Subject: Robotic lawn mower without a boundary wire

Hello,

We sell garden tools under our own name and have them made under contract. Customers like robotic mowers but hate burying wire, so we want one that finds its own way round a family garden. We expect to sell 20,000 a year, and the factory cost should stay under 420 euros.

It must fit the tray of our retail box, 650 mm long, 450 mm wide and 300 mm high, and weigh no more than 12.5 kg so that one person can carry it. It should cut a strip at least 200 mm wide. The owner must be able to set the cutting height anywhere from 35 to 50 mm without turning the machine over. It has to climb 20 degrees and mow at 0.4 m/s or more. Our range runs on 18 V. We promise five hours of mowing per charge, at an average draw of 36 W.

It lives outdoors all season and gets hosed down, so it must be sealed to IP66. It must meet EN 50636-2-107: children and pets will be near it, the blades must stop within two seconds, and anyone must be able to stop it by hand from above.

The dock already exists. It offers 21 V and 4 A on two sprung tongues, 38 mm apart and 97 mm above the ground, each pressing with about 5 N. Our dealers must be able to change the battery with ordinary tools.

The maker is a plastics moulder with a metal shop. They assemble by hand on one line with electric screwdrivers, and they have no plastic welding machines.

Please send us a proposal.

Kind regards,
Product management, garden range

## Design

**Slope, energy and weight**

I size the drive at the weight limit. On 20 degrees, with rolling drag at a tenth of the weight, a 12.5 kg mower needs 12.5 × 9.81 × (0.342 + 0.094) = 53 N. With 202 mm wheels and two of them driven, that is 2.7 N m each.

Five hours at 36 W is 180 Wh, or 10 Ah at 18 V. Twenty 18650 cells of 2.5 Ah, five in series and four in parallel, would hold just that, with no reserve. I take cells of 3.5 Ah: 20 × 3.6 V × 3.5 Ah = 252 Wh, or 14 Ah. The pack weighs 1.2 kg, so I put it between the driven wheels, where it adds grip.

Four driven wheels would climb better. But a wheel with its motor comes to about 1.4 kg, and swapping the two casters for two more would take my 11 kg budget past 13 kg. So two rear wheels drive and steer, and two casters carry the nose. I aim for two thirds of the weight on the drive wheels. The tyres then need a grip of about 0.46 / 0.67 = 0.69 on the slope, drag included, hence two staggered rows of lugs.

The sealed room between the wheels is 181 mm wide inside, and the battery bay with its walls takes about 89 mm of it. That leaves 46 mm a side, too short for a gearmotor lying along the axle. The motors go into the wheels. A 60 mm outrunner gives 0.16 N m at 1,000 rpm, far too little to drive directly. Stepped planets give 69/24 × 108/15 = 20.7:1, so 3.3 N m before losses and 2.9 N m rated, at 47 rpm or 0.5 m/s.

At the 6 N m peak each of three planets passes 6 / 0.0378 / 3 = 53 N to the ring gear. On a 7.2 mm face at module 0.7 that is about 36 MPa at the pinion's root, and 110 MPa if one planet takes it all. Sintered steel bears that, and pressing gears costs far less than cutting them.

The wheel's load sits almost over the outer bearing, so the fixed axle is a cantilever. At five times the static 36 N, the moment at the slot for the motor leads is 180 N × 55 mm = 10 N m. The section there has a modulus of about 89 mm³, which gives 112 MPa in stainless 303, against a yield near 240 MPa; the slot's notch and the nut's preload have yet to be added. The hub shell, cover and axle bracket are die-cast A380, with the bearing seats turned afterwards.

**A cutter that moves inside a sealed machine**

A rigid bar has to be heavy enough to survive stones, and then it is hard to stop. I use three swinging blades, 35 × 18 × 0.6 mm, on a moulded disc. They cut 220 mm. The blade circle clears the sweep of the casters by 18 mm; a 250 mm circle would leave 3 mm. A 50 W motor drives the disc directly at 3,000 rpm. Disc and blades have an inertia of about 0.0007 kg m², so the rated 0.16 N m would stop them in 0.0007 × 314 / 0.16 = 1.4 s. The stop circuit shorts the windings instead; its time isn't worked out yet.

For the cutting height, a knob on top is the cheaper answer. But its shaft would have to come up through lid and shell, and would need a moving seal in the lid. A stepper with a Tr8 × 2 screw stays inside the sealed room. It gives 80 N against a carriage of at most 14 N, and its thread angle of about 5 degrees holds without current. The carriage runs on two 8 mm rods with 45 mm ball bushes, from 30 to 60 mm of cutting height. A sliding seal round the motor cup would wear on grit, so an EPDM bellows closes the well.

**One dry room, one rain cover**

Tub and lid form the dry room. Without plastic welding, and with a dealer who must get in, the joint is a foam ring under sixteen screws. Both mouldings are PA6-GF30, which takes thread-forming screws directly and carries the axle brackets on threaded inserts. A cast aluminium tub and lid would be stiffer, but they cost weight and money, and the lid would screen the aerials under it.

The shell is ASA, for the sun, and keeps off rain only. What works outside the room, or reaches out of it, has its own seals: hub motors and cutter motor with lip seals and O-rings, and the camera with a foam gasket. Camera, charging contacts, keys and rain sensor plug into M12 sockets on the lid.

**Finding its way, and noticing trouble**

Satellite fixes corrected from a fixed base aerial (not in the model yet) give the position. A stereo camera sees obstacles and helps where the sky is covered. Both are bought modules, as are the vision computer and the radio. At 20,000 a year I would not develop them.

A floating shell would feel hits from all round, but it needs a wide gap round camera, button and trims. I let only the nose band and skirt slide, by 4 mm, against two springs that give 13 N at rest and 21 N at the end. At 0.5 m/s the mower carries 0.5 × 11 × 0.25 = 1.4 J and the springs absorb under 0.1 J, so the skirt runs onto the tub's deck, which takes the blow.

The skirt's comb lets grass in. Its gaps are 11 mm wide at the top and just under 14 mm at the foot, and the blades start about 125 mm behind its teeth. A shield round the disc reaches 7 mm below the blades at the sides and rear.

When the mower is lifted, each caster drops 6 mm under a spring and a magnet reports it. Lifted by the tail alone, it still rests on them; the tilt at which the blades must then stop has still to be set. The stop button is a wide lever on two trunnions. About 4.5 N on its middle starts to lift two magnets off their switches. Each channel is live only while its magnet is down, and either one cuts the motor supply without the controller.

**Leads, assembly and service**

The hub cables run through the 6 mm bores of the axles, and the cutter's lead hangs in a loop that follows the lift. Every lead between tub and lid is long enough to hold the lid 120 mm up while it is plugged in.

Hubs, casters, cutter motor and lid are built at the bench. Into the tub go hubs, casters, lift, cutter and boards, then charging port and band. The lid closes the room. Camera, trims, tail cover and shell follow, then skirt and wheels, and last the pack with its strap and hatch. A dealer undoes six hatch screws and two strap screws, draws the pack out by its ribbon and unplugs it.

**Check against the brief**

The stop for hits on flank or shell has no thresholds yet; that holds up the release of the model below.

- Size: met, 566 × 402 × 259 mm over nose, wheels and ridge.
- Weight: not shown. The budget is 11 kg of the 12.5 kg allowed; to be weighed.
- Cutting width and height: met, 220 mm and 30 to 60 mm.
- Slope: not shown. 2.9 N m against 2.7 N m at the weight limit leaves 7%, on guessed drag and gear losses. If it measures short, the gear ratio must rise; the speed allows it. Grip on wet grass is to be tested.
- Speed: met, 0.5 m/s.
- Five hours at 36 W on 18 V: met on paper with the 14 Ah pack. Five hours take 180 / 252 = 71% of a full charge. The rest is needed: the charge diodes keep the 21 V dock from filling the pack completely, and thick grass or an ageing pack will shorten the time further. The 3.5 Ah cells cost more than 2.5 Ah ones and stay longer on the dock; how far it fills them through the diodes, and the running time, are still to be tested.
- IP66: to be tested, above all at the foam joints of lid and hatch.
- EN 50636-2-107: to be tested, including the two-second stop and the finger probes at comb and shield. Stop by hand from above: met, a 119 × 53 mm button on top.
- Dock: met, two contact blades 38 mm apart, sloping from 100 to 95 mm across the tongues' 97 mm; 5 N bends them 0.1 mm.
- Battery change: met, with ordinary drivers.
- Volume and maker: the maker's limits are met. The large pieces are moulded and nothing is welded. The assembly time for 20,000 a year on one line must be worked out.
- Cost: not costed; the 420 euros await a priced parts list. Sintered gears, a moulded chassis and disc, and bought electronics serve it.

Some weak spots remain. A hit on a flank or on the shell shows only in the wheel currents and the inertial unit. With children about, the controller stops wheels and blades at either signal; the thresholds still have to be worked out to suit the slope and tested in turns and on 20 degrees, and may cost some false stops in thick grass. The 4 mm bumper stroke is short; it must grow if the blow on the deck, not calculated so far, proves too hard. At the lowest cut the shield runs 23 mm above the ground and may catch on humps. On steep climbs the casters unload toward their 6 N springs, so false lift signals need a test.

design.py (build123d, millimetres) builds the pieces and their assembly, and ends with product, the parts list, where each made piece names the folder of its shop programs. Its other words: bodies: what moves as one, the first standing still; joins: how the copies of a body hold; joints: a tree, each at 0 in the pose drawn; stops: copies that meet at the end of a range; couples: gears, screws, belts and cables; rolls: how it runs on the floor; springs: their two ends; cables: drawn only; order: each copy with the way it comes from, and how far; show: about six seconds of the product at work; along: threaded on before the wire is fixed; slings: cloth or cord fast to two bodies; yearly: how many are made in a year; spec: the ratings, loads, sizes and flows of such a product; drives: what moves each axis; tools: tool points with their payload. Part 1 of 4:

FILE: design.py
"""Wire-free robotic lawn mower. The nose points to -y; the origin lies on the ground under the middle of the rear axle."""
from functools import cache
from math import acos, atan, atan2, cos, degrees, hypot, pi, radians, sin, tan

from build123d import *


SIDES = (1, -1)  # left, right
WALL = 2.5
THIN = 2
DRAFT = 1
SHUT_OFF = 3.5  # lean of the edges along which the halves of a mould shut on each other
COVE, RIB_COVE = WALL / 2, 0.8  # radius in the inside corners of mouldings, and at the roots of their ribs
LAND = 0.5  # on an edge that would run out sharp
GAP = 0.3  # seam between two covers
FAR = 700
PILOT_4, CLEAR_4, BOSS_4 = 3.1, 4.5, 8  # thread-forming screw 3.9
PILOT_3, CLEAR_3, BOSS_3 = 2.3, 3.4, 6.5  # thread-forming screw 2.9
GLASS_4, GLASS_3 = 3.5, 2.6  # their pilots in glass-filled nylon, at the mouth
BOARD = 1.6

# Shell
SHELL_WALL = 2.8
RIDGE = (112, -66, 259)
HOOD_SLOPE, DECK_SLOPE = 12, 11
NOSE_CORNER = (154, -405)
EAVE_ROOT = (157, -121, 206)  # where shoulder, flank and arch trim meet
FLANK_FOOT = (187, -160, 99)
TAIL_FACET = ((132, 94), (161, 87, 218))
TAIL_TIP_Y, TAIL_CORNER = 107, (161, 90)
EAVE = ((150, -129), (171, -105), (166, 85), (161, 90), (146, 91))
EAVE_RISE, EAVE_THICK, EAVE_DROP = 0.058, 4, 0.09
SEAM = (-454, 119.4)  # y and z of the seam over the band, at the nose
RAKE = 0.038  # the seam and the lower edges rise toward the rear
ARCH_FRONT = (-154, -128.5)  # the arch trim's lip behind the flank, at the seam and at the eave
NOSE_ROWS = {  # half the nose's plan, at four heights
    85: ((0, -459), (63, -454.5), (119, -441), (153, -424), (173, -400), (183.5, -360), (189, -325)),
    120: ((0, -454.5), (61, -449.5), (114, -435), (144, -419.5), (162.5, -401), (173, -373), (178.5, -345)),
    155: ((0, -452.7), (60, -446.7), (111, -431.5), (139, -417.5), (154.5, -404.5), (164.5, -387), (170, -366)),
    190: ((0, -451.5), (60, -445), (110, -429.5), (136.5, -416), (150.5, -405.3), (159, -394), (165, -379)),
}
POCKET = ((74, -251, 2), (126, -251, 2), (111, -105, 2), (92, -105, 2))
POCKET_START, POCKET_FALL = -248, 4  # the floor drains forward, and runs out into the hood
PANEL_X, PANEL_Y = 66, (-277, -67)
PANEL_LEDGE = 20
PANEL_SCREWS = ((55, -264, 206), (55, -82, 244))  # x, y, height of the seat
CAMERA_X, CAMERA_Z = 81, (141, 174)
STOP_Y, STOP_SIZE, STOP_CORNER, STOP_PROUD, STOP_LIP = 14, (120, 54), 11, 5, (90, 20, 1)  # lip: length, distance behind the middle, height
STOP_RIM, STOP_PIVOT_Y, STOP_SWING = 236, -30, 7  # the button is a lever on the lid, pivoted at the height of its rim
STOP_ARM_X, STOP_ARM, STOP_STEM_D, STOP_SPRING_TOP = 32, (12, 7), 8, 242  # arm: width, height
STOP_PIN_D, STOP_CRADLE_X, STOP_POST_X = 5, 40.5, 50
STOP_MAGNET_Y, STOP_MAGNET = -70, (5, 2)
RAIN_Y, RAIN_SIZE, RAIN_PITCH, RAIN_SUNK = -42, (26, 17), 11, 2
SHELL_SCREWS = ((136, -370, 168), (140, -185, 198), (118, 58, 213))  # x, y, height of the seat

# Band, skirt, trims and tail
BAND_HEIGHT = 32
BAND_END = (-155, -146)  # tucked into the arch trim, at its lower and upper edge
SLOT_X, SLOT_Z, SLOT_BEVEL = 39, (90.5, 114), 1
BUMP_TRAVEL, BUMP_POST_D = 4, 7
BUMP_GUIDES = ((112, -408, 117), (153, -247, 123.5))  # x, y, height of the seat
BUMP_SPRING = (66, -429, -409, 109)  # x, front, rear, z
BUMP_MAGNET, BUMP_MAGNET_SIZE = (82, -404, 108), (12, 6)
SKIRT_PLAN = ((0, -460, 360), (176, -413, 62), (177, -100))
SKIRT_TOP, SKIRT_DRAFT, SKIRT_FOOT = 100, 3, 41
SKIRT_END = (-184, -163)  # its rear edge, at the foot and at the top
SKIRT_SCREWS, SKIRT_SEAT, SKIRT_TOWER_D = ((142, -404), (153, -278), (153, -212)), 88, 13.5  # the skirt hangs on the band and slides with it
HANGER_PILOT = 12  # depth of the pilot holes for those screws
COMB_TEETH, COMB_PITCH, COMB_GAP, COMB_FLARE, COMB_TOP = 10, 19, 11, 1.8, 74
PADDLE, PADDLE_R = (4, 16, 19), (7, 8)  # thickness, length, height; lower and upper corner
RAIL_TOP, RAIL_DEPTH, RAIL_WINDOW, LINTEL = 85.7, 35, 9, 4.8  # a shelf that stiffens the comb; depth and lintel from the skirt's outline
LINTEL_Z = COMB_TOP - 4  # the lintel's lower edge, where the windows have their width
TRIM_TOP = ((157.5, -121), (171, -105), (171, -98), (147, -88))
TRIM_FOOT = ((187.5, -160), (199, -144), (199, -137))
TRIM_FOOT_Z, TRIM_SCREW_X, TRIM_SCREW_Y = 100, 141, (-140, -128)
TAIL_PLAN = ((0, 101), (151, 87, 6), (151, 20))
TAIL_ARCH = (74, 58)  # the arch's rear edge, at the foot and at the eave
TAIL_SCREWS, TAIL_STOP_X = ((135, 76), (112, 80)), (42, 110)
TAIL_TOP, TAIL_DRAFT, TAIL_FLAT_Y = 215, 2, 97.5  # the flat in its middle carries the keys
KEY_X, KEY_Z, KEY_D = 22, 185, 10
GRIP_WIDTH, GRIP_Y, GRIP_ROOF, GRIP_WALL = 110, (74.6, 103.6), 103, 3  # pocket for the fingers

# Camera and charging port
LENS_X, LENS_Z, LENS_D, COLOUR_LENS_X = 42, 163.5, 14, -22
BEZEL_SCREW_X, BEZEL_FLOOR_Y = 72, -438
BEZEL_FLOOR = (60, 9)  # half width and half height
WINDOW_TAPE, TAPE_WIDTH = 0.5, 3  # the frame of foam tape under the glass
BEZEL_GATE = (150, -443, 2.4)  # z, root and diameter of the pip that takes the gate, clear of the housing
CAMERA_BOX_Y, CAMERA_BOX_DEPTH, CAMERA_SEAT = -434, 22, (47, -404, 153)
CAMERA_SCREW_X, CAMERA_BAR, CAMERA_FOAM, CAMERA_VENT_X = 30, (114, 15, -431, -423), 3, 16
PORT_Y, PORT_DEPTH, PORT_SIZE, PORT_SEAT = -445, 29, (76, 21), (11, -408, 93)
CONTACT_X, CONTACT_Z, TAG_Y = 19, 106, 3.9
CONTACT_WIDTH, CONTACT_THICK, CONTACT_TAIL, CONTACT_LEAF, CONTACT_BEND, CONTACT_R = 12, 1, (-4, 6), 19, 76, 2  # stiff blades for the dock's sprung tongues

# Wheels
AXLE_Z, WHEEL_R, TREAD_R, RIM_R = 101, 101, 95.5, 90
LUGS, SPOKES, SPOKE_R = 16, 5, 80
HUB_X = 104  # the hub's own z runs outward from here, the bracket's face
TYRE_Z, WEB_Z = (51, 97), (90.5, 93)
SPOKE_WINDOW = ((17, -37), (36, 29), (66, 48), (68, 22), (47, -21))  # radius, angle
SPOKE_EDGE = ((55, -13), (SPOKE_R, 20), (SPOKE_R, 63), (65, 59))
SPOKE_PEG, SPOKE_FLOOR, SPOKE_CROWN = (73, 36), 1.2, (73, 1.5)  # the loops fall away from this radius to this height
PEG_D, PEG_HOLE = 3.2, 4.2  # the holes leave room for rim and spokes to shrink differently
CASTER = (110, -340)  # swivel axis
CASTER_R, CASTER_HALF, CASTER_TRAIL, CASTER_RIBS = 38, 24, 18, 8
CASTER_DROP, CASTER_BEARINGS, CASTER_SCREW_R = 6, (93, 103), 19.5
CASTER_SEAT, FLANGE = 21.94, 1.5  # reamed for an F608 bearing, and that bearing's flange
SWIVEL_BORE, ROLLER_BORE = (CASTER_BEARINGS[0] + FLANGE, CASTER_BEARINGS[1] + 7 - FLANGE), (CASTER_HALF - 9 + FLANGE, CASTER_HALF - 2)
FORK_X, FORK_ARM, FORK_TOP = 26, 3.5, 85
STEM_CLIP_Z, AXLE_CLIP_Z, CLIP_GROOVE = CASTER_BEARINGS[1] + 7 + CASTER_DROP, FORK_X + FORK_ARM + 0.1, (7, 0.95)  # DIN 6799 7
STEM_TOP, STEM_MAGNET = 130, (8, 20, 5)  # bore, outside, height
STEM_WASHER = (8.4, 17, 1)  # seats the spring on the inner ring and shields the bearing
STEM_COLLAR = (CASTER_BEARINGS[0] - STEM_WASHER[2] - 3, CASTER_BEARINGS[0] - STEM_WASHER[2])

# Hub motor
MODULE, SUN, PLANET, PINION, RING, PLANETS = 0.7, 24, 69, 15, 108, 3
ORBIT = MODULE * (SUN + PLANET) / 2
PLANET_Z, RING_Z, CARRIER_Z, SUN_Z = (50, 56, 64), (56.8, 64), (64.3, 68.3), (47.3, 49.3, 56.5)
HUB_STATOR, HUB_ROTOR, BARREL_D = (52, 24, 36), (60, 23, 46), 24  # diameter, from, to
RING_D, RING_SEAT, PLANET_PIN_D = 85.04, 84.9, 4
TIMING_R, TIMING_D = 12, 2.5  # from a planet's axis toward the hub's: a pin through carrier and planet clocks it until the sun is in mesh
SEAT_PRESS = 0.005  # off the radius of a bearing's seat, M7
SEAT_SLIP = 0.01  # on the radius of a seat in which an outer ring may slide, G7
BOND = 0.02  # off the radius of a shaft that is bonded with retaining compound
HUB_JOINT_Z, HUB_PILOT_R, HUB_FLANGE_R, HUB_SCREW_R, HUB_SCREWS = 46, 58.5, 69, 65.5, 6
HUB_BEARINGS, ROTOR_BEARINGS, HUB_SEAL_Z = (10, 69), (37, 42), 2
HUB_HEX, HUB_CHAMFER = 15, 0.5
AXLE_D, AXLE_FLATS, AXLE_BORE, AXLE_TIP_D, AXLE_TIP_FLAT = 12, 10, 6, 10, 4
AXLE_ENDS, AXLE_THREAD_END, AXLE_FLAT_START, AXLE_SLOT = (-23, 77), -12, 58, (15, 25)
AXLE_FLATS_END, COLLAR_D, COLLAR_Z = -4, 15, (HUB_BEARINGS[0] + 8, 21)  # the nut clamps bracket, sleeve and inner ring against the collar
SLEEVE_D, SLEEVE_SEAT, SLEEVE_GLAND, HUB_SEAL_D = 16, -6, 2.6, 24  # the hardened sleeve is also the track of the lip seal
BRACKET_Z, BRACKET_R, BRACKET_SCREW_R, PAD_X = (-15, -4, 0), 29, 22, 95

# Tub and lid
DECK_Z = (86, 89)
DECK_INSET = (4.6, 2.65)  # inside the skirt's outline, and further back: at the end of its travel the skirt lies on the deck's front edge
FLOOR_Z, FLOOR_THICK, FLOOR_FRONT = 68, 3, -60
TUB_X, TUB_Y, TUB_R, TUB_TOP, TUB_RIM, TUB_DRAFT = 92.5, (-392, 72), 24, 150, 2.4, 0.6
TUB_COVE = FLOOR_THICK / 2
LID_SEAT, LID_EAR, SEAL_WIDTH, SEAL_TOP = 149, 3, 4, 152
LID_SCREWS = (*((104.5, y) for y in (-368, -305, -215, -125, -48, 48)), (30, -404), (35, 83))
LID_STEPS = ((-390, 158), (-270, 190), (-140, 216))  # where each level starts, and its height
LID_PILOT, LID_PIP = 8.7, 11  # above a board that hangs under the roof: the end of its screw holes, and the pips that close them
BAY_Y, BAY_SIZE, BAY_TOP, BAY_WINDOW = 6, (83, 102), 145.5, (0, 34, 20, 14)
CELL, CELL_PITCH, CELL_ROWS = (18.4, 65), 19.4, (4, 5)  # 18650 cells, five in series and four in parallel
STRAP_SCREW_X, STRAP_SIZE = 51, (114, 18, 1)
HATCH_RIM, HATCH_SCREW_X, HATCH_SCREW_Y, GASKET = (64, 62), 70, (-38, 4, 46), (3, 3, 2)  # gasket: width, thickness, squeezed
CABLE_POSTS = ((81, -262), (81, -126))
DECK_RIBS = (-280, -230, -160)
LID_SOCKETS = {"camera": (30, -300, 0, 270), "charge": (-30, -300, 0, 270), "keys": (66, -300, 0, 0), "rain": (-66, -165, 1, 0)}  # x, y, lid level, way of the plug's lead
SOCKET_D, SOCKET_ENDS, LEAD_PLUG = 16, (-13, 10), (8.5, 26, 29, 19)  # M12 connectors; the plug's thread, height, arm and body
GLAND, VENT = (66, -165, 1), (-66, -245, 1)
FILM_AERIALS = ((-72, -100), (-72, -30))
CABLE_LANE_X, CABLE_BEND = 85, 3.2  # the bend radius in diameters
AERIAL_Y, PLANE_Z, PLANE_SIZE, PLANE_SCREW, PLANE_THICK = -205, 197, 96, 41, 0.6

# Boards: centre, size, height of the underside, screws
MAIN_BOARD = ((0, 2), (124, 124), 157, (36, 44))
NOSE_BOARD = ((0, -358), (176, 48), 107, (50, 17))
STOP_BOARD = ((0, -54), (84, 44), 209.4, (14, 14))
COMPUTER = ((0, -301), (85, 56), 100, (29, 24.5))
MODULE_X, MODULE_Y, MODULE_Z, MODULE_SIZE, MODULE_SCREW = 55, 30, 206.4, (50, 36), 21
SINK_HEIGHT, FAN = 20, (40, 10)
PLUGS = {"pack": (13.8, 9.6, 20), "power": (11.8, 8.5, 16), "motor": (15.6, 7.4, 17), "four": (12.4, 5.8, 10), "six": (17.4, 5.8, 10)}  # header with its plug
SOCKETS = {  # on the main board
    "battery": (-20, 56, "pack"), "charge": (-51, -52, "power"), "left": (50, 24, "motor"), "right": (-50, 24, "motor"), "cutter": (-16, -51, "motor"),
    "lift": (20, -54, "four"), "computer": (-52, -36, "four"), "rtk": (52, -10, "four"), "modem": (-52, -10, "four"), "keys": (51, 57, "four"),
    "nose": (50, -54, "six"), "stop": (18, 57, "six"),
}
NOSE_SOCKET, STOP_SOCKET, RAIN_SOCKET = (30, -345), (28, -42), (-28, -42)

# Cutter, with z from the floor of the motor cup
CUT_Y, CUP_FLOOR, CUT_HEIGHT, CUT_RANGE, CUT_WIDTH = -192, 80, 55, (30, 60), 220
BLADES, BLADE, BLADE_HOLE, BLADE_PIVOT_R = 3, (35, 18, 0.6), 5.7, 86
BLADE_TIP = ((CUT_WIDTH / 2) ** 2 - (BLADE[1] / 2) ** 2) ** 0.5 - BLADE_PIVOT_R
DISC_R, DISC_Z, DISC_SCREW_R = 98, (-24, -17, -14.5), 14
SHIELD_R, SHIELD_Z, MOUNT_SCREW_R = 118, (-32, -6, -3.5), 21  # its wall reaches 7 below the blades, at the sides and the rear
SHIELD_FRONT, SHIELD_LIP, SHIELD_RIBS = (25, -74), -11, 10  # the front is open up to its lip, so that the grass comes in standing
PRELOAD_WASHER = (17.8, 21.6, 1)  # as fitted
MOTOR_R, MOTOR_SCREW_R, MOTOR_SCREWS = 40, 36.5, 10
MOTOR_JOINTS, STATOR_Z, STATOR_D, MOTOR_BEARINGS, LEAD_Z = (19, 23), (23, 37), 50, (7, 56), 43.5
ROTOR_Z, ROTOR_BORE, VANES = (21, 39, 47, 49), 26, 18
SPINDLE_Z, SPINDLE_FLAT, ROTOR_SEAT_D = (-16.5, -3, 14, 56, 63), 3, 10
DISC_HUB_Z, BOWL_FLOOR, BOWL_BOSS = (-19, -9, -3.5), 3.5, 12.5
CUP_R, ARM_Z, CUP_TOP, CUP_NOTCH = 45, (75, 78), 98, 28
WELL_R, WELL_TOP, WELL_MOUTH, WELL_SCREW_R, WELL_SCREWS = 72, 122, 61.5, 68, 12
BELLOWS_R, BELLOWS_WALL, BELLOWS_FOLDS = (51, 60), 1.2, 4
BEAD, BEAD_ROOM = 2.4, 1.8  # the bead on each of its lips, free and as squeezed by the ring or the shield
BEAD_R, BEAD_GROOVE = 38, 5  # the lower bead's radius, and the width of its groove in the shield
LIFT_Y, ROD_X, ROD_Z, ROD_D, BUSH = -88, 36, (104, 205), 8, (15, 45)
FRAME_SIZE, FRAME_Z, FRAME_SCREWS = (102, 51), (101, 125, 128, 130), (59, 16)
STEPPER_SIDE, STEPPER_LENGTH, STEPPER_PITCH, LEAD, NUT_Z = 42.3, 34, 31, 2, 84  # NEMA 17 with a Tr8 x 2 screw
HOME_MAGNET_Y, BRIDGE, BRIDGE_PEG_D = -70, (92, 18, 2), 8


def lean(height, draft=DRAFT):
    return abs(height) * tan(radians(draft))


def hood(y):
    return RIDGE[2] - lean(RIDGE[1] - y, HOOD_SLOPE)


def deck(y):
    return RIDGE[2] - lean(y - RIDGE[1], DECK_SLOPE)


def seam(y):
    return SEAM[1] + RAKE * (y - SEAM[0])


def eave(y):
    """Height of the eave's underside."""
    return EAVE_ROOT[2] - EAVE_THICK + EAVE_RISE * (y - EAVE_ROOT[1])


def skirt_foot(y):
    return SKIRT_FOOT + RAKE * (y - SEAM[0])


def both(spots):
    """Each place on the left and on the right."""
    return [(side * x, *rest) for x, *rest in spots for side in SIDES]


def whole(half):
    """A symmetric outline from its left half."""
    return [*half, *((-x, *rest) for x, *rest in reversed(half) if x)]


def polar(radius, angle):
    return radius * cos(radians(angle)), radius * sin(radians(angle))


def around(radius, count, start=0):
    return [polar(radius, start + k * 360 / count) for k in range(count)]


def corners(x, y, dx, dy):
    return [(x + a * dx, y + b * dy) for a, b in ((-1, -1), (1, -1), (1, 1), (-1, 1))]


def oblong(x, y, width, length, radius=0):
    return [(*corner, radius) for corner in corners(x, y, width / 2, length / 2)]


def span(x0, x1, y0, y1, radius=0):
    return oblong((x0 + x1) / 2, (y0 + y1) / 2, abs(x1 - x0), abs(y1 - y0), radius)


def outline(points, z=0, grow=0):
    """A closed wire through corners (x, y) or (x, y, radius), moved outward by grow."""
    spots = [Vector(p[0], p[1], z) for p in points]
    sense = 1 if sum(a.cross(b).Z for a, b in zip(spots, spots[1:] + spots[:1])) > 0 else -1
    bends = []
    for k, (point, spot) in enumerate(zip(points, spots)):
        come, go = (spot - spots[k - 1]).normalized(), (spots[(k + 1) % len(spots)] - spot).normalized()
        turn = atan2(come.cross(go).Z, come.dot(go))
        out = Vector(come.Y + go.Y, -come.X - go.X).normalized() * sense
        corner, way = spot + out * (grow / cos(turn / 2)), 1 if turn * sense > 0 else -1
        radius = max(point[2] + way * grow, 0.3) if len(point) > 2 and point[2] else 0
        reach = radius * tan(abs(turn) / 2)
        bends.append((corner - come * reach, corner - out * way * radius * (1 / cos(turn / 2) - 1), corner + go * reach, radius))
    edges = []
    for (start, middle, end, radius), following in zip(bends, bends[1:] + bends[:1]):
        if radius:
            edges.append(Edge.make_three_point_arc(start, middle, end))
        edges.append(Edge.make_line(end, following[0]))
    return Wire(edges)


def prism(points, root, tip, draft=DRAFT, grow=0):
    """A drafted body along z. It has the outline at its tip and widens toward its root."""
    if not draft:
        return Solid.extrude(Face(outline(points, root, grow)), Vector(0, 0, tip - root))
    return Solid.make_loft([outline(points, root, grow + lean(tip - root, draft)), outline(points, tip, grow)], ruled=True)


def cone(x, y, root, tip, d, draft=DRAFT):
    """A round post or hole along z, d across at its tip and wider toward its root."""
    base = Plane((x, y, root), x_dir=(1, 0, 0), z_dir=(0, 0, tip - root))
    return Solid.make_cone(d / 2 + lean(tip - root, draft), d / 2, abs(tip - root), base) if draft else Solid.make_cylinder(d / 2, abs(tip - root), base)


def pin(x, y, z0, z1, d):
    return cone(x, y, z0, z1, d, 0)


def rib(start, end, root, tip, thick=1.4, draft=0.6):
    half = (Vector(*end) - Vector(*start)).normalized().rotate(Axis.Z, 90) * thick / 2
    return prism([(p[0] + s * half.X, p[1] + s * half.Y) for p, s in ((start, -1), (end, -1), (end, 1), (start, 1))], root, tip, draft)


def ring(*points):
    """A body of revolution about z, from its (radius, z) section."""
    return Solid.revolve(Face(Wire.make_polygon([(r, 0, z) for r, z in points])), 360, Axis.Z)


def coved(x, y, floor, tip, d):
    """A drafted post with a cove round its foot, which reaches 1 into the floor."""
    r = d / 2 + lean(tip - floor)
    half = outline([(0, floor - 1), (r + 2 * COVE, floor - 1), (r + 2 * COVE, floor), (r, floor, COVE), (d / 2, tip), (0, tip)])
    return Solid.revolve(Face(half).moved(Plane.XZ.location), 360, Axis.Z).moved(Pos(x, y))


def across(points, x0=-FAR, x1=FAR):
    """A (y, z) outline drawn along x."""
    return prism(points, x0, x1, 0).moved(Plane.YZ.location)


def facet(a, b, c):
    """The plane through three points, facing away from the middle of the mower."""
    normal = (Vector(b) - Vector(a)).cross(Vector(c) - Vector(a))
    return Plane(a, z_dir=normal if normal.dot(Vector(a) - Vector(0, -150, 120)) > 0 else -normal)


def flipped(plane):
    return Plane((-plane.origin.X, plane.origin.Y, plane.origin.Z), z_dir=(-plane.z_dir.X, plane.z_dir.Y, plane.z_dir.Z))


def under(solid, *planes):
    for plane in planes:
        solid = solid.split(plane, Keep.BOTTOM)
    return solid


def sloped(y, z, rise):
    return Plane((0, y, z), x_dir=(1, 0, 0), z_dir=(0, -rise, 1))


def rounded(solid, z, radius):
    """A body whose end at z has its edge rounded."""
    return solid.fillet(radius, solid.edges().filter_by_position(Axis.Z, z - 0.01, z + 0.01))


def roots(part, *levels):
    """The inside corners in which walls stand on the flat faces at these heights."""
    flats = [face for face in part.faces().filter_by(Plane.XY) if any(abs(face.center().Z - z) < 0.01 for z in levels)]
    beside = lambda edge, up: [edge @ 0.5 + (up + up.cross(edge % 0.5) * side) * 0.2 for side in SIDES]
    return [edge for flat in flats for edge in flat.edges() if any(part.is_inside(spot) for spot in beside(edge, flat.normal_at()))]


def section(*points):
    """A sketch to revolve, through corners (radius, z) or (radius, z, fillet)."""
    with BuildSketch(Plane.XZ) as sketch:
        make_face(outline(points).edges())
    return sketch.sketch


HOOD = sloped(*RIDGE[1:], tan(radians(HOOD_SLOPE)))
DECK = sloped(*RIDGE[1:], -tan(radians(DECK_SLOPE)))
NOSE_TOP = (*NOSE_CORNER, hood(NOSE_CORNER[1]))
POCKET_FLOOR = sloped(POCKET_START, hood(POCKET_START), tan(radians(POCKET_FALL)))
FLANK = facet(NOSE_TOP, EAVE_ROOT, FLANK_FOOT)
FORWARD = Plane.XZ.location  # local z points out of the nose, local y up


# ---------------------------------------------------------------- Covers

def nose_row(z, half, inset):
    spots = [Vector(x, y, z) for x, y in whole(half)[len(half):] + list(half)]
    ways = [(spots[min(k + 1, len(spots) - 1)] - spots[max(k - 1, 0)]).normalized() for k in range(len(spots))]
    spots = [spot + way.rotate(Axis.Z, 90) * inset for spot, way in zip(spots, ways)]
    run = [0]
    for a, b in zip(NOSE_ROWS[120], NOSE_ROWS[120][1:]):
        run.append(run[-1] + hypot(b[0] - a[0], b[1] - a[1]))
    keel = len(half) - 1  # the two cheeks meet here in a shallow crease
    cheeks = [Edge.make_spline(spots[:keel + 1], parameters=[run[-1] - r for r in run[::-1]]), Edge.make_spline(spots[keel:], parameters=run)]
    back = [spots[-1], Vector(260, 150, z), Vector(-260, 150, z), spots[0]]
    return Wire([*cheeks, *(Edge.make_line(a, b) for a, b in zip(back, back[1:]))])


@cache
def wedge(inset=0):
    """The body that shell, band and bezel are cut from: a bowed, flaring nose and flat facets."""
    shoulder = facet(NOSE_TOP, RIDGE, EAVE_ROOT)
    bevel = facet(RIDGE, (*TAIL_FACET[0], deck(TAIL_FACET[0][1])), TAIL_FACET[1])
    tail = facet((0, TAIL_TIP_Y, 215), (*TAIL_CORNER, 215), (0, TAIL_TIP_Y - lean(100, 2), 315))
    sides = [plane.offset(-inset) for side in (shoulder, bevel, FLANK, tail) for plane in (side, flipped(side))]
    top = max(NOSE_ROWS)
    nose = Solid.make_loft([nose_row(z, half, inset) for z, half in NOSE_ROWS.items()])
    with BuildPart() as body:
        add(under(Solid.make_box(440, 600, 180, Plane((-220, -480, min(NOSE_ROWS) + 1))), HOOD.offset(-inset), DECK.offset(-inset), *sides))
        add(prism(span(-230, 230, -490, -300), min(NOSE_ROWS), top - 1, 0).cut(nose), mode=Mode.SUBTRACT)
    return body.part


def pocket_blanks(grow):
    return [prism([(side * x, y, r) for x, y, r in POCKET], 262, 212, 1, grow - 0.5) for side in SIDES]


def pocket_roots(grow, cove):
    """The pockets' backs, with a cove where they hang from the hood."""
    with BuildPart() as backs:
        add(prism(span(-140, 140, -270, -90), 205, 270, 0).split(HOOD.offset(-grow)))
        add(pocket_blanks(grow))
        fillet(backs.edges(Select.NEW), cove)
    return backs.part.split(POCKET_FLOOR.offset(-grow))


def hollows(grow):
    """Pockets, panel recess and rain pad recess, grown by a wall's thickness."""
    pockets = [blank.split(POCKET_FLOOR.offset(-grow)) for blank in pocket_blanks(grow)]
    pockets = [pocket.fillet(COVE + grow, pocket.faces().sort_by(Axis.Z)[0].edges()) for pocket in pockets]
    panel = prism(span(-PANEL_X - GAP, PANEL_X + GAP, PANEL_Y[0] - GAP, PANEL_Y[1] + GAP, 2), 200, 262, 0, grow).split(HOOD.offset(-WALL - grow))
    cups = [cone(x, y, 262, z - grow, 8 + 2 * min(grow, THIN)) for x, y, z in both(PANEL_SCREWS)]
    rain = prism(oblong(0, RAIN_Y, *RAIN_SIZE, 2), 240, 262, 0, 0.5 + grow).split(DECK.offset(-RAIN_SUNK - grow))
    return [*pockets, panel, *cups, rain]


def stop_plan():
    x, y = STOP_SIZE[0] / 2, STOP_SIZE[1] / 2
    return whole([(x - STOP_CORNER, STOP_Y - y, 3), (x, STOP_Y - y + STOP_CORNER, 3), (x, STOP_Y + y - STOP_CORNER, 3), (x - STOP_CORNER, STOP_Y + y, 3)])


@cache
def shell_body(inset=0, cove=0):
    with BuildPart() as body:
        add(wedge(inset))
        if cove:  # behind the edges of the hood, up to the ridge, and of the tail
            hood_edges = body.faces().sort_by(Axis(HOOD.origin, HOOD.z_dir))[-1].edges().sort_by(Axis.Y)[:-1]
            tail_edges = body.edges().filter_by(lambda edge: (edge @ 0.5).Z > CAMERA_Z[1] and (edge @ 0.5).Y > TAIL_ARCH[0])
            fillet(hood_edges + tail_edges, cove)
            add(pocket_roots(inset, cove), mode=Mode.SUBTRACT)
        for hollow in hollows(inset):
            add(hollow, mode=Mode.SUBTRACT)
    return body.part


def below_shell():
    """All that lies under the shell's rim: the seam, the wheel arch and the eave."""
    front, lip, arch, rear = -520, ARCH_FRONT[0] - 5, TRIM_TOP[1][1], 170
    foot = arch - lean(eave(arch) - seam(arch), SHUT_OFF)
    rim = across([(front, seam(front) + GAP), (foot, seam(foot) + GAP), (arch, eave(arch)), (rear, eave(rear)), (rear, 0), (front, 0)])
    trim = under(across([(lip, 110), (lip, eave(lip)), (arch + 5, eave(arch + 5)), (arch + 5, 110)], TRIM_TOP[3][0], 220), trim_faces()[0].offset(GAP))
    return rim.fuse(trim, trim.mirror(Plane.YZ))


def camera_opening(grow=0):
    (low, high), x = CAMERA_Z, CAMERA_X
    return prism([(-x, low, 18), (x, low, 18), (x, high, 3), (-x, high, 3)], 470, 425, 0.6, grow).moved(FORWARD)


def cover_stops():
    """Ribs that take a push on the top of the arch trims and of the tail cover."""
    (_, tip), (corner_x, corner_y, _), _ = TAIL_PLAN
    inside = lambda x: tip + (corner_y - tip) * x / corner_x - WALL - 1.6
    trim_x = TRIM_TOP[3][0] - 1.8
    ribs = [((trim_x, TRIM_TOP[0][1] + 2), (trim_x, TRIM_TOP[3][1] - 2)), *(((x, inside(x) - 10), (x, inside(x))) for x in TAIL_STOP_X)]
    return [rib((side * a[0], a[1]), (side * b[0], b[1]), 240, eave(b[1]) - 8, 1.6).intersect(wedge(WALL / 2)) for a, b in ribs for side in SIDES]


def make_shell():
    x, y, z = EAVE_ROOT
    eave_top = facet(EAVE_ROOT, (x + 10, y, z - 10 * EAVE_DROP), (x + 4, y + 200, z + 200 * EAVE_RISE))
    with BuildPart() as shell:
        add(shell_body())
        for side, top in zip(SIDES, (eave_top, flipped(eave_top))):
            add(under(prism([(side * x, y) for x, y in EAVE], 195, 222, 0.6), top))
        add(shell_body(SHELL_WALL, SHELL_WALL / 2), mode=Mode.SUBTRACT)
        add(below_shell(), mode=Mode.SUBTRACT)
        add(camera_opening(), mode=Mode.SUBTRACT)
        for stop in cover_stops():
            add(stop)
        for x, y, z in both(SHELL_SCREWS):
            add(cone(x, y, z + 40, z, BOSS_4 - 0.5, 0.6).cut(cone(x, y, z, z + 40, PILOT_4 - 0.6, 0.5)).intersect(wedge(WALL / 2)))
        add(prism(stop_plan(), 225, 262, 0, 1.1), mode=Mode.SUBTRACT)
        add([pin(x, y, z - SHELL_WALL, z, CLEAR_3) for x, y, z in both(PANEL_SCREWS)], mode=Mode.SUBTRACT)
        add(prism(span(PANEL_LEDGE - PANEL_X, PANEL_X - PANEL_LEDGE, PANEL_Y[0] + PANEL_LEDGE, PANEL_Y[1] - PANEL_LEDGE, 6), 200, 262, 0), mode=Mode.SUBTRACT)
        add(prism(oblong(0, RAIN_Y + 0.5, RAIN_PITCH + 9, 10, 2), 240, 262, 0), mode=Mode.SUBTRACT)
    return shell.part


def make_top_panel():
    with BuildPart() as panel:
        add(under(prism(span(-PANEL_X, PANEL_X, *PANEL_Y, 2), 200, 262, 0, -GAP), HOOD).split(HOOD.offset(-WALL)))
        for x, y, z in both(PANEL_SCREWS):
            add(under(cone(x, y, z + 16, z, BOSS_3 - 0.5).cut(cone(x, y, z, z + 16, PILOT_3 - 0.3, 0.5)), HOOD.offset(-1)))
        for x in (-25, 25):  # ribs
            blade = [(x - 0.75, -1), (x - 0.55, -8), (x + 0.55, -8), (x + 0.75, -1)]
            add(prism(blade, 30, PANEL_Y[1] - PANEL_Y[0] - 30, 0).moved(Pos(0, *RIDGE[1:]) * Rot(X=HOOD_SLOPE) * FORWARD).intersect(prism(span(-40, 40, PANEL_Y[0] + 45, PANEL_Y[1] - 35), 262, 205)))
    return panel.part


def below_band(lift=0):
    front, rear = -520, -60
    return across([(front, seam(front) - BAND_HEIGHT + lift), (rear, seam(rear) - BAND_HEIGHT + lift), (rear, 0), (front, 0)])


def band_tabs():
    """Plan and seat height of the tabs that carry the guides, springs, magnets and the skirt."""
    (front_x, front_y, front_z), (side_x, side_y, side_z) = BUMP_GUIDES
    spring_x = BUMP_SPRING[0]
    front = [(spring_x - 9, -443), (front_x + 10, -426), (front_x + 10, front_y + 9, 3), (spring_x - 9, front_y + 9, 3)]
    side = [(side_x - 9, side_y - 14, 3), (171, side_y - 14), (171, side_y + 10), (side_x - 9, side_y + 10, 3)]
    (x, y), *flank = SKIRT_SCREWS
    hangers = [([(x - 6, y + 6, 3), (x - 6, y - 14), (x + 14, y + 1), (x + 14, y + 6)], hanger_root(y))]
    hangers += [([(x - 6, y - 5, 3), (172, y - 12), (172, y + 12), (x - 6, y + 5, 3)], hanger_root(y)) for x, y in flank]
    return [([(s * x, *rest) for x, *rest in plan], z) for plan, z in ((front, front_z), (side, side_z), *hangers) for s in SIDES]


def hanger_root(y):
    return seam(y) - 4


def hanger_hollows(grow=0):
    """Each hanger is cored from above, down to its pilot hole."""
    return [cone(x, y, seam(y) + 10, SKIRT_SEAT + HANGER_PILOT, 4.2 + 2 * grow, 0.6) for x, y in both(SKIRT_SCREWS)]


def hanger_webs():
    """Two webs from each of the skirt's hangers to the band's wall."""
    front, *flank = SKIRT_SCREWS
    webs = [(*front, turn) for turn in (0, -90)] + [(x, y, turn) for x, y in flank for turn in (25, -25)]
    ends = lambda side, x, y, turn: [(side * (x + dx), y + dy) for dx, dy in (polar(3, turn), polar(45, turn))]
    return [rib(*ends(side, x, y, turn), hanger_root(y) + 2, seam(y) - BAND_HEIGHT + 4).intersect(wedge(WALL / 2)) for x, y, turn in webs for side in SIDES]


def charging_slot(grow=0):
    return prism(span(-SLOT_X, SLOT_X, *SLOT_Z, 4), 470, 440, 1, grow).moved(FORWARD)


def behind_band():
    foot, head = BAND_END
    return across([(foot, seam(foot) - BAND_HEIGHT - 1), (head, seam(head) + 1), (200, 200), (200, 0)])


def make_band():
    top = sloped(SEAM[0], SEAM[1] - GAP, RAKE)
    mouth = whole([(0, -458, 290), (165, -405, 60), (171, -100)])
    spring_x, spring_y, _, spring_z = BUMP_SPRING
    magnet_d, magnet_length = BUMP_MAGNET_SIZE
    with BuildPart() as band:
        add(under(wedge().solid(), top))
        hollow = under(wedge(WALL).solid(), top.offset(-WALL))
        add(hollow.fillet(COVE, hollow.faces().sort_by(Axis(top.origin, top.z_dir))[-1].edges()), mode=Mode.SUBTRACT)
        add(below_band(), mode=Mode.SUBTRACT)
        add(behind_band(), mode=Mode.SUBTRACT)
        add(prism(mouth, 110, 140, 0).split(top.offset(-WALL - 1)), mode=Mode.SUBTRACT)
        add(charging_slot(), mode=Mode.SUBTRACT)
        cheeks = [face for face in band.faces().filter_by(GeomType.BSPLINE) if face.area > 3000 and face.normal_at().Y < -0.5]
        mouth_edges = [edge for face in cheeks for edge in face.edges() if 1 < abs(edge.center().X) < SLOT_X + 1 and SLOT_Z[0] - 1 < edge.center().Z < SLOT_Z[1] + 1]
        chamfer(mouth_edges, SLOT_BEVEL)
        add([prism(plan, z, z + WALL, 0) for plan, z in band_tabs()])
        add([prism(oblong(x, y - BUMP_TRAVEL / 2, BUMP_POST_D + 0.5, BUMP_POST_D + BUMP_TRAVEL, 3.4), z, z + WALL, 0) for x, y, z in both(BUMP_GUIDES)], mode=Mode.SUBTRACT)
        for web in hanger_webs():
            add(web)
        for x, y in both(SKIRT_SCREWS):  # the skirt's hangers
            add(cone(x, y, hanger_root(y), SKIRT_SEAT, BOSS_4 - 0.5, 0.6))
            add(cone(x, y, SKIRT_SEAT, SKIRT_SEAT + HANGER_PILOT, PILOT_4 - 0.1, 0.5), mode=Mode.SUBTRACT)
        add(hanger_hollows(), mode=Mode.SUBTRACT)
        seat = BUMP_GUIDES[0][2]
        for side in SIDES:
            add(prism(span(side * spring_x - 3.8, side * spring_x + 3.8, spring_y - WALL, spring_y - 0.08), seat, spring_z - 4, 0.6))  # presses the spring
        for x, y, z in both([BUMP_MAGNET]):
            add([pin(x, y, seat, seat + WALL, magnet_d + 4), cone(x, y, seat, z, magnet_d + 3.5)])
            add([cone(x, y, z, z + magnet_length, magnet_d + 0.1, 0.5), cone(x, y, z, seat, magnet_d - 2)], mode=Mode.SUBTRACT)
    return band.part


@cache
def skirt_body(inset=0):
    plan, bevel = whole(SKIRT_PLAN), 3
    foot = Pos(0, SEAM[0], SKIRT_FOOT) * Rot(X=degrees(atan(RAKE))) * Pos(0, -SEAM[0], 0)
    with BuildPart() as body:
        add(prism(plan, SKIRT_TOP, 30, SKIRT_DRAFT, -lean(SKIRT_TOP - 30, SKIRT_DRAFT) - inset))
        add(prism(plan, 70, inset, 35, -lean(SKIRT_TOP - SKIRT_FOOT, SKIRT_DRAFT) - bevel - inset / 2).moved(foot), mode=Mode.INTERSECT)
    return body.part


def comb_front(x):
    """How far forward the skirt's foot stands at x."""
    (_, tip, bow), (corner_x, corner_y, _), _ = SKIRT_PLAN
    centre = tip + bow / cos(atan((corner_y - tip) / corner_x))
    return centre - ((bow - lean(SKIRT_TOP - SKIRT_FOOT, SKIRT_DRAFT)) ** 2 - x * x) ** 0.5


def paddles():
    """Each tooth's place, and the drafted blank of the paddle behind it."""
    thick, length, height = PADDLE
    teeth = [(k - (COMB_TEETH - 1) / 2) * COMB_PITCH for k in range(COMB_TEETH)]
    return [(x, comb_front(x), prism(span(x - thick / 2, x + thick / 2, comb_front(x) + 1.2, comb_front(x) + length), SKIRT_FOOT - 2, SKIRT_FOOT + height + 2, 1, -0.3)) for x in teeth]


def above_skirt():
    front, head = -520, SKIRT_END[1]
    rim = [(y, seam(y) - BAND_HEIGHT + 1) for y in (front, head)]
    return across([*rim, (head, 200), (front, 200)])


def behind_skirt():
    foot, head = SKIRT_END
    return across([(head, seam(head) - BAND_HEIGHT + 1), (foot + 4, skirt_foot(foot) - 0.1, 12), (foot - 30, skirt_foot(foot - 30) - 0.1), (foot - 30, 0), (0, 0), (0, 200), (head, 200)])


def comb_gaps():
    places, half = [(k - COMB_TEETH / 2) * COMB_PITCH for k in range(COMB_TEETH + 1)], COMB_GAP / 2
    return [prism([(x - half - COMB_FLARE, 30), (x + half + COMB_FLARE, 30), (x + half, COMB_TOP, 4.5), (x - half, COMB_TOP, 4.5)], 410, 470, 0).moved(FORWARD) for x in places]


def comb_rail(low, high, depth=RAIL_DEPTH, draft=0):
    """A strip behind the comb, with a window over each tooth for the mould's core. Its ends and the windows' sides lean."""
    plan, end, flare = whole(SKIRT_PLAN), (COMB_TEETH + 1) * COMB_PITCH / 2 - RAIL_WINDOW / 2, lean(RAIL_TOP - LINTEL_Z, SHUT_OFF)
    windows = [span(x - RAIL_WINDOW / 2, x + RAIL_WINDOW / 2, -470, y + PADDLE[1] + 2) for x, y, _ in paddles()]
    with BuildPart() as rail:
        add(prism(plan, low, high, 0, -WALL))
        add(prism(span(-end, end, -470, -380), 30, RAIL_TOP, SHUT_OFF, -flare), mode=Mode.INTERSECT)
        add([prism(plan, low, high, draft, -depth), *(prism(window, 30, RAIL_TOP, -SHUT_OFF, flare) for window in windows)], mode=Mode.SUBTRACT)
    return rail.part


def paddle_outline(x, y):
    (_, length, height), low = PADDLE, skirt_foot(y) + 0.6
    return across([(y + 0.5, low + 5), (y + 4, low), (y + length - 1, low, PADDLE_R[0]), (y + length - 1, low + height - 2, PADDLE_R[1]), (y + 0.5, low + height)], x - 5, x + 5)


def skirt_towers(grow=0):
    return [cone(x, y, SKIRT_FOOT, SKIRT_SEAT - WALL + grow, SKIRT_TOWER_D + 2 * (grow - WALL)) for x, y in both(SKIRT_SCREWS)]


def make_skirt():
    height = PADDLE[2]
    (front_x, front_y), (side_x, middle_y), (_, rear_y) = SKIRT_SCREWS
    foot = sloped(SEAM[0], SKIRT_FOOT, RAKE)
    pads = [solid for side in SIDES for solid in (pin(side * (front_x + 2), front_y - 3, 30, 70, 24), prism(span(side * (side_x - 11), side * 180, middle_y - 11, rear_y + 11, 6), 30, 70, 0))]
    with BuildPart() as skirt:
        add(skirt_body())
        add(skirt_body(WALL), mode=Mode.SUBTRACT)
        add(prism(whole(SKIRT_PLAN), 30, 60, 0, -8.5).cut(*pads), mode=Mode.SUBTRACT)
        add([above_skirt(), behind_skirt()], mode=Mode.SUBTRACT)
        add(comb_rail(RAIL_TOP - WALL, RAIL_TOP))
        add(comb_rail(LINTEL_Z, RAIL_TOP - WALL, LINTEL, DRAFT))
        add(comb_gaps(), mode=Mode.SUBTRACT)
        for x, y, blank in paddles():
            low = skirt_foot(y) + 0.6
            add(blank.intersect(paddle_outline(x, y)))
            add(rib((x, y - 3), (x, y + 8), low + height - 6, DECK_Z[0] - GAP, 1.6).intersect(skirt_body(WALL / 2)))
        add([tower.split(foot.offset(1)) for tower in skirt_towers(WALL)])
        add(skirt_towers(), mode=Mode.SUBTRACT)
        add([pin(x, y, SKIRT_SEAT - WALL, SKIRT_SEAT, CLEAR_4) for x, y in both(SKIRT_SCREWS)], mode=Mode.SUBTRACT)
    return skirt.part


def trim_faces():
    """The arch trim's front, side and rear face, its top and its bottom."""
    top = [(x, y, eave(y) - GAP) for x, y in TRIM_TOP]
    foot = [(x, y, TRIM_FOOT_Z) for x, y in TRIM_FOOT]
    front = facet(top[0], top[1], foot[0])
    side = facet(top[1], top[2], foot[2])
    rear = facet(top[2], foot[2], (*top[3][:2], top[2][2]))
    lid = Plane(top[1], z_dir=(lean(1), -EAVE_RISE, 1))
    bottom = Plane(foot[1], z_dir=(lean(1), 0, -1))
    return front, side, rear, lid, bottom


def trim_body(inset=0):
    return under(Solid.make_box(80, 100, 130, Plane((TRIM_TOP[3][0] - inset, -180, 90))), *(face.offset(-inset) for face in trim_faces()))

def trim_notch():
    """Where the band passes into the trim, and the edge of the lip that the shell's flank lies on."""
    (band, head), (foot, top) = (y + BUMP_TRAVEL + 2 for y in BAND_END), ARCH_FRONT
    notch = [(-250, 50), (band, 50), (band, TRIM_FOOT_Z + WALL + COVE + 1), (head, seam(head)), (foot, seam(head) + 1), (top, eave(top) + 1), (top, 250), (-250, 250)]
    return across(notch, 90, 220).rotate(Axis((FLANK_FOOT[0], band, 0), (0, 0, 1)), -SHUT_OFF)


def trim_clearance():
    return under(trim_notch(), FLANK.offset(GAP))


def trim_land():
    """Blunts the edge that the front wall turns to the band"""
    foot, top = Vector(*TRIM_FOOT[0], TRIM_FOOT_Z), Vector(*TRIM_TOP[0], eave(TRIM_TOP[0][1]))
    land = Plane(foot, z_dir=Vector(1, lean(1, SHUT_OFF)).cross(foot - top))
    return under(trim_notch(), land.offset(LAND))


def foot_plan():
    toe, heel, rear = TRIM_SCREW_X - 5, TRIM_TOP[3][0] + 1, TRIM_SCREW_Y[1] + 5
    return [(toe, BAND_END[0]), (heel, BAND_END[0]), (heel, rear + lean(heel - toe, SHUT_OFF)), (toe, rear)]


def trim_foot():
    """The bottom wall runs on inward as the foot."""
    bottom = trim_faces()[-1]
    return under(prism(foot_plan(), 90, 110, 0), bottom).split(bottom.offset(-WALL))


def trim_slots():
    """They flare toward their mouths."""
    mouth, end, half = TRIM_SCREW_X - 10, TRIM_SCREW_X + CLEAR_4 / 2, CLEAR_4 / 2
    wide = half + lean(end - mouth, SHUT_OFF)
    return [prism([(mouth, y - wide), (end, y - half, 2), (end, y + half, 2), (mouth, y + wide)], 90, 110, 0) for y in TRIM_SCREW_Y]


def make_left_arch_trim():
    with BuildPart() as trim:
        add(trim_body())
        hollow = trim_body(WALL)
        add(hollow.fillet(COVE, hollow.edges().filter_by(lambda edge: edge.center().X > TRIM_TOP[3][0])), mode=Mode.SUBTRACT)
        add(trim_foot())
        add([trim_clearance(), trim_land()], mode=Mode.SUBTRACT)
        add(trim_slots(), mode=Mode.SUBTRACT)
    return trim.part


def make_right_arch_trim():
    with BuildPart() as trim:
        add(mirror(make_left_arch_trim(), Plane.YZ, mode=Mode.PRIVATE))
    return trim.part


def tail_flat():
    return Plane((0, TAIL_FLAT_Y, TAIL_TOP), x_dir=(1, 0, 0), z_dir=(0, 1, -lean(1, TAIL_DRAFT)))


def tail_body(inset=0):
    foot = DECK_Z[1] + inset
    return under(prism(whole(TAIL_PLAN), TAIL_TOP, foot, TAIL_DRAFT, -lean(TAIL_TOP - foot, TAIL_DRAFT) - inset), tail_flat().offset(-inset))


def key_holes():
    return [cone(side * KEY_X, KEY_Z, -TAIL_FLAT_Y - 40, 5 - TAIL_FLAT_Y, KEY_D + 0.3, 0.6).moved(FORWARD) for side in SIDES]


def above_tail():
    return across([(0, eave(0) - GAP), (150, eave(150) - GAP), (150, 260), (0, 260)])


def grip_notch():
    return prism(grip_plan(), 80, GRIP_ROOF + WALL + 1, SHUT_OFF, GRIP_WALL + 1)


def make_tail_cover():
    foot, head = TAIL_ARCH
    (outer_x, outer_y), (inner_x, inner_y) = TAIL_SCREWS
    opening = whole([(0, 93.2), (inner_x - 7, 83.6), (inner_x - 7, inner_y - 6, 3), (outer_x - 9, outer_y - 5), (160, outer_y - 5), (160, 0)])
    with BuildPart() as tail:
        add(tail_body())
        add(tail_body(WALL), mode=Mode.SUBTRACT)
        add(above_tail(), mode=Mode.SUBTRACT)
        arch = [(0, 80), (foot, 80), (foot, DECK_Z[1] + WALL), (head, eave(head)), (0, eave(head))]
        add([across(arch, side * (outer_x + 7), side * FAR) for side in SIDES] + [across(span(0, head, 80, 260))], mode=Mode.SUBTRACT)
        add(grip_notch(), mode=Mode.SUBTRACT)
        add(key_holes(), mode=Mode.SUBTRACT)
        add(prism(opening, 80, DECK_Z[1] + WALL, 0), mode=Mode.SUBTRACT)
        add([pin(x, y, DECK_Z[1], DECK_Z[1] + WALL, CLEAR_4) for x, y in both(TAIL_SCREWS)], mode=Mode.SUBTRACT)
    return tail.part


STOP_FACE = Pos(0, STOP_Y, deck(STOP_Y) + STOP_PROUD) * Rot(X=-DECK_SLOPE) * Pos(0, -STOP_Y, 0)


def stop_body(inset=0):
    """The button's block: it leans in toward a bevelled top."""
    top = DECK.offset(STOP_PROUD - inset)
    with BuildPart() as body:
        add(under(prism(stop_plan(), STOP_RIM - bool(inset), 260, grow=-0.5 - inset), top))
        add(prism(stop_plan(), -30, 1, 35, -3.5 - 1.2 * inset).moved(STOP_FACE), mode=Mode.INTERSECT)
    return body.part


def stop_channels(grow=0):
    """The hollows under the button's two arms."""
    half, high = STOP_ARM[0] / 2 - THIN, STOP_ARM[1] - THIN
    front, rear = STOP_MAGNET_Y + STOP_ARM[0] / 2, STOP_Y - STOP_SIZE[1] / 2 - 0.2
    return [prism(span(x - half, x + half, front, rear), STOP_RIM, STOP_RIM + high + grow, grow=grow) for x, _ in both([(STOP_ARM_X, 0)])]


def make_stop_button():
    """At rest the springs hold the magnets in its arms down on the lid; a push anywhere on the cap lifts them off."""
    (width, height), (magnet_d, magnet_length), lid = STOP_ARM, STOP_MAGNET, LID_STEPS[2][1]
    front, top = STOP_Y - STOP_SIZE[1] / 2 + 1.5, STOP_RIM + height
    with BuildPart() as button:
        add(stop_body())
        hollow = stop_body(THIN).solid()
        add(hollow.fillet(THIN / 2, hollow.faces().sort_by(Axis(DECK.origin, DECK.z_dir))[-1].edges()), mode=Mode.SUBTRACT)
        add(prism(oblong(0, STOP_Y + STOP_LIP[1], STOP_LIP[0], 2), -0.5, STOP_LIP[2], 25).moved(STOP_FACE))
        for side in SIDES:  # arms, trunnions, magnet posts, stems and spring seats
            x, tip = side * STOP_ARM_X, STOP_MAGNET_Y - width / 2
            add(prism([(x - width / 2, tip, 5.5), (x + width / 2, tip, 5.5), (x + width / 2, front), (x - width / 2, front)], STOP_RIM, top))
            fillet(button.edges(Select.NEW).filter_by(lambda edge: edge.center().Z > STOP_RIM + 1 and edge.center().Y < front - 0.5), THIN / 2)
            add(pin(STOP_PIVOT_Y, STOP_RIM, x + side * (width / 2 - 1.5), side * (STOP_POST_X - 3.8), STOP_PIN_D).moved(Plane.YZ.location))
            add(cone(x, STOP_MAGNET_Y, STOP_RIM, lid, magnet_d + 3.5, 0.6))
            fillet(button.edges(Select.LAST).group_by(Axis.Z)[-1], THIN / 2)
            add([cone(x, STOP_MAGNET_Y, lid, top - THIN, 3.6, 0.5), pin(x, STOP_MAGNET_Y, lid, lid + magnet_length + 0.2, magnet_d + 0.1)], mode=Mode.SUBTRACT)
            add(under(cone(x, STOP_Y, 255, STOP_RIM, STOP_STEM_D, 0.6).cut(cone(x, STOP_Y, STOP_RIM, 255, STOP_STEM_D - 4, 0.6)), DECK.offset(STOP_PROUD - 1)))
            for (a, b), reach in zip(around(1, 4), (7, 7, 7, STOP_Y - front)):
                add(rib((x + 3 * a, STOP_Y + 3 * b), (x + reach * a, STOP_Y + reach * b), 255, STOP_SPRING_TOP, 1.2).intersect(stop_body(THIN / 2)))
            for wall in (x - (width - THIN) / 2, x + (width - THIN) / 2):  # the arm's walls run on under the cap
                add(rib((wall, front - 0.5), (wall, STOP_Y - 7), 255, STOP_RIM).intersect(stop_body(THIN / 2)))
                fillet(button.edges(Select.NEW).filter_by(lambda edge: edge.center().Z > STOP_RIM + 1), RIB_COVE)
        add([channel.fillet(THIN / 2, channel.edges().filter_by(Axis.Y).group_by(Axis.Z)[-1]) for channel in stop_channels()], mode=Mode.SUBTRACT)
    return button.part


def make_rain_pad():
    with BuildPart() as pad:
        add(prism(oblong(0, 0, RAIN_SIZE[0] - 1, RAIN_SIZE[1] - 1, 2), 0, RAIN_SUNK + 1, 8))
        with Locations(*[(side * RAIN_PITCH / 2, 0, RAIN_SUNK + 1) for side in SIDES]):
            CounterBoreHole(CLEAR_3 / 2 - 0.1, 3.3, 1)
    return pad.part


def bezel_dish(grow=0):
    x, z = BEZEL_FLOOR
    floor = outline(oblong(0, LENS_Z, 2 * x, 2 * z, z - 1), -BEZEL_FLOOR_Y - grow, 0.8 * grow)
    mouth = outline([(-78, CAMERA_Z[0] + 1, 17), (78, CAMERA_Z[0] + 1, 17), (78, LENS_Z + z + 0.3, 9), (-78, LENS_Z + z + 0.3, 9)], 454, 1.4 * grow)
    return Solid.make_loft([floor, mouth], ruled=True).moved(FORWARD)


def make_camera_bezel():
    seat = -CAMERA_BOX_Y
    with BuildPart() as bezel:
        add(camera_opening(-GAP))
        add(wedge(THIN).cut(bezel_dish(THIN), *(cone(side * BEZEL_SCREW_X, LENS_Z, 455, seat, 10).moved(FORWARD) for side in SIDES)), mode=Mode.SUBTRACT)
        add(wedge(), mode=Mode.INTERSECT)
        add(cone(0, BEZEL_GATE[0], -BEZEL_GATE[1], seat, BEZEL_GATE[2]).moved(FORWARD))
        add(bezel_dish(), mode=Mode.SUBTRACT)
        for side in SIDES:
            add(cone(side * BEZEL_SCREW_X, LENS_Z, 455, seat + WALL, 6.4).moved(FORWARD), mode=Mode.SUBTRACT)
            add(pin(side * BEZEL_SCREW_X, LENS_Z, seat, seat + WALL, CLEAR_3).moved(FORWARD), mode=Mode.SUBTRACT)
        add([pin(x, LENS_Z, seat, -BEZEL_FLOOR_Y, d + 0.5).moved(FORWARD) for x, d in ((LENS_X, LENS_D), (-LENS_X, LENS_D), (COLOUR_LENS_X, LENS_D / 2))], mode=Mode.SUBTRACT)
    return bezel.part


# ---------------------------------------------------------------- Wheels and casters

def rim_outside():
    low, (web, face) = TYRE_Z[0], WEB_Z
    return [(RIM_R + lean(TYRE_Z[1] - low, 0.6), low), (RIM_R, TYRE_Z[1] - 1), (RIM_R - 3, TYRE_Z[1] - 1), (SPOKE_R + 1.5, face), (0, face)]


def make_wheel_rim():
    low, (web, face) = TYRE_Z[0], WEB_Z
    socket, drum = web - 9.5, HUB_BEARINGS[1] + 3
    with BuildPart() as rim:
        revolve(section(*rim_outside(), (0, web), (SPOKE_R + 2, web), (RIM_R - WALL, web + WALL), (RIM_R - WALL + lean(web + WALL - low, 0.6), low)), Axis.Z)
        add(cone(0, 0, web, socket, HUB_HEX + 8))  # hexagon socket and ribs
        add(prism(around(HUB_HEX / 3 ** 0.5, 6), socket, web, 0.5, 0.1), mode=Mode.SUBTRACT)
        add([rib(polar(HUB_HEX / 2 + 3, k * 36 + 18), polar(RIM_R - 1.5, k * 36 + 18), face, socket) for k in range(2 * SPOKES)])
        add(ring((38.4, web), (38.6, drum), (39.9, drum), (40.1, web)))  # rests on the hub and takes the side loads
        add(pin(0, 0, web, face, 5.5), mode=Mode.SUBTRACT)
        add([pin(x, y, web, face, PEG_HOLE) for x, y in around(SPOKE_PEG[0], SPOKES, SPOKE_PEG[1])], mode=Mode.SUBTRACT)
    return rim.part


def make_tyre():
    low, high = TYRE_Z
    middle, thick = (low + high) / 2, 2.6
    foot, edge = rim_outside()[:2]
    with BuildPart() as tyre:
        revolve(section(foot, (TREAD_R - 0.4, low), (TREAD_R, middle), (TREAD_R - 0.4, high - 1), (TREAD_R - 1.4, high), (RIM_R, high), edge), Axis.Z)
        for start, end in ((0, high - 1), (180 / LUGS, low + 0.5)):  # two staggered rows
            lug = prism([(TREAD_R - 2, -thick - 1), (WHEEL_R - 0.3, -thick / 2, 0.8), (WHEEL_R - 0.3, thick / 2, 0.8), (TREAD_R - 2, thick + 1)], middle, end, 0.7)
            with PolarLocations(0, LUGS, start):
                add(lug)
    return tyre.part


def spoke_window(turn):
    a, b, c, d, e = (polar(radius, angle + turn) for radius, angle in SPOKE_WINDOW)
    return [(*a, 1), (*b, 45), (*c, 2), (*d, 2), (*e, 3)]


def spoke_edge():
    turns = [k * 360 / SPOKES for k in range(SPOKES)]
    notch, heel, toe, hook = SPOKE_EDGE
    crown = (SPOKE_R / cos(radians(toe[1] - heel[1]) / 2), (heel[1] + toe[1]) / 2)
    return [(*polar(radius, angle + turn), r) for turn in turns for (radius, angle), r in ((notch, 0), (heel, 0), (crown, SPOKE_R - 8), (toe, 0), (hook, 0))]


def make_left_spokes():
    height, bevel = TYRE_Z[1] - WEB_Z[1], 15
    with BuildPart() as spokes:
        add(prism(spoke_edge(), 0, height, bevel, -0.8))
        add(ring((SPOKE_CROWN[0], height), (SPOKE_R + 2, SPOKE_CROWN[1]), (SPOKE_R + 2, height)), mode=Mode.SUBTRACT)
        add([prism(spoke_window(k * 360 / SPOKES), height, 0, bevel, -0.5) for k in range(SPOKES)], mode=Mode.SUBTRACT)
        add([cone(0, 0, height, SPOKE_FLOOR, 13.5, bevel), pin(0, 0, 0, SPOKE_FLOOR, 5.5)], mode=Mode.SUBTRACT)
        add([cone(x, y, 0, -5, PEG_D, 0.5) for x, y in around(SPOKE_PEG[0], SPOKES, SPOKE_PEG[1])])  # pegs
    return spokes.part


def make_right_spokes():
    with BuildPart() as spokes:
        add(mirror(make_left_spokes(), Plane.XZ, mode=Mode.PRIVATE))
    return spokes.part


def caster_ball(inset=0):
    r, half = CASTER_R - inset, CASTER_HALF - inset
    with BuildPart() as ball:
        with BuildSketch(Plane.XZ):
            with BuildLine():
                side = [(r - 6.5, half - 2)] if inset else [(r - 12, half - 2), (r - 11, half), (r - 8.5, half)]
                Polyline((r - 0.3, 7), (r, 0), (0, 0), (0, half - 2), *side)
                TangentArc((r - 0.3, 7), side[-1], tangent=(-0.3, 7))
            make_face()
        revolve(axis=Axis.Z)
    return ball.part


def bearing_bore(low, high):
    """A through bore with a lead-in at each end."""
    r = CASTER_SEAT / 2
    return ring((0, low), (r + 0.4, low), (r, low + 0.4), (r, high - 0.4), (r + 0.4, high), (0, high))


def make_caster_half():
    seat, face = ROLLER_BORE
    with BuildPart() as half:
        add(caster_ball())
        add(caster_ball(WALL), mode=Mode.SUBTRACT)
        add([rib(start, end, face - 0.5, face + 1.2, 1.2, 5) for start, end in zip(*(around(r, CASTER_RIBS, 180 / CASTER_RIBS) for r in (14, CASTER_R - 11)))])
        add(cone(0, 0, face - 1, seat, 26.6))  # bearing seat and screw bosses
        add([cone(x, y, face - 1, 0, BOSS_3 - 0.5) for x, y in around(CASTER_SCREW_R, 2, 45)])
        add([cone(x, y, face - 1, 0, 9.5) for x, y in around(CASTER_SCREW_R, 2, 135)])
        add(bearing_bore(seat, face), mode=Mode.SUBTRACT)
        add([cone(x, y, 0, face - WALL, PILOT_3 - 0.3, 0.5) for x, y in around(CASTER_SCREW_R, 2, 45)], mode=Mode.SUBTRACT)
        add([solid for x, y in around(CASTER_SCREW_R, 2, 135) for solid in (cone(x, y, face, WALL, 6), pin(x, y, 0, WALL, CLEAR_3))], mode=Mode.SUBTRACT)
    return half.part


def fork_block(half, top):
    """Between two faces that are half from the middle at the axle, and open downward."""
    return prism([(-half - lean(CASTER_R - 20), 20), (half + lean(CASTER_R - 20), 20), (half - lean(top - CASTER_R), top, 3), (lean(top - CASTER_R) - half, top, 3)], -100, 100, 0).moved(FORWARD)
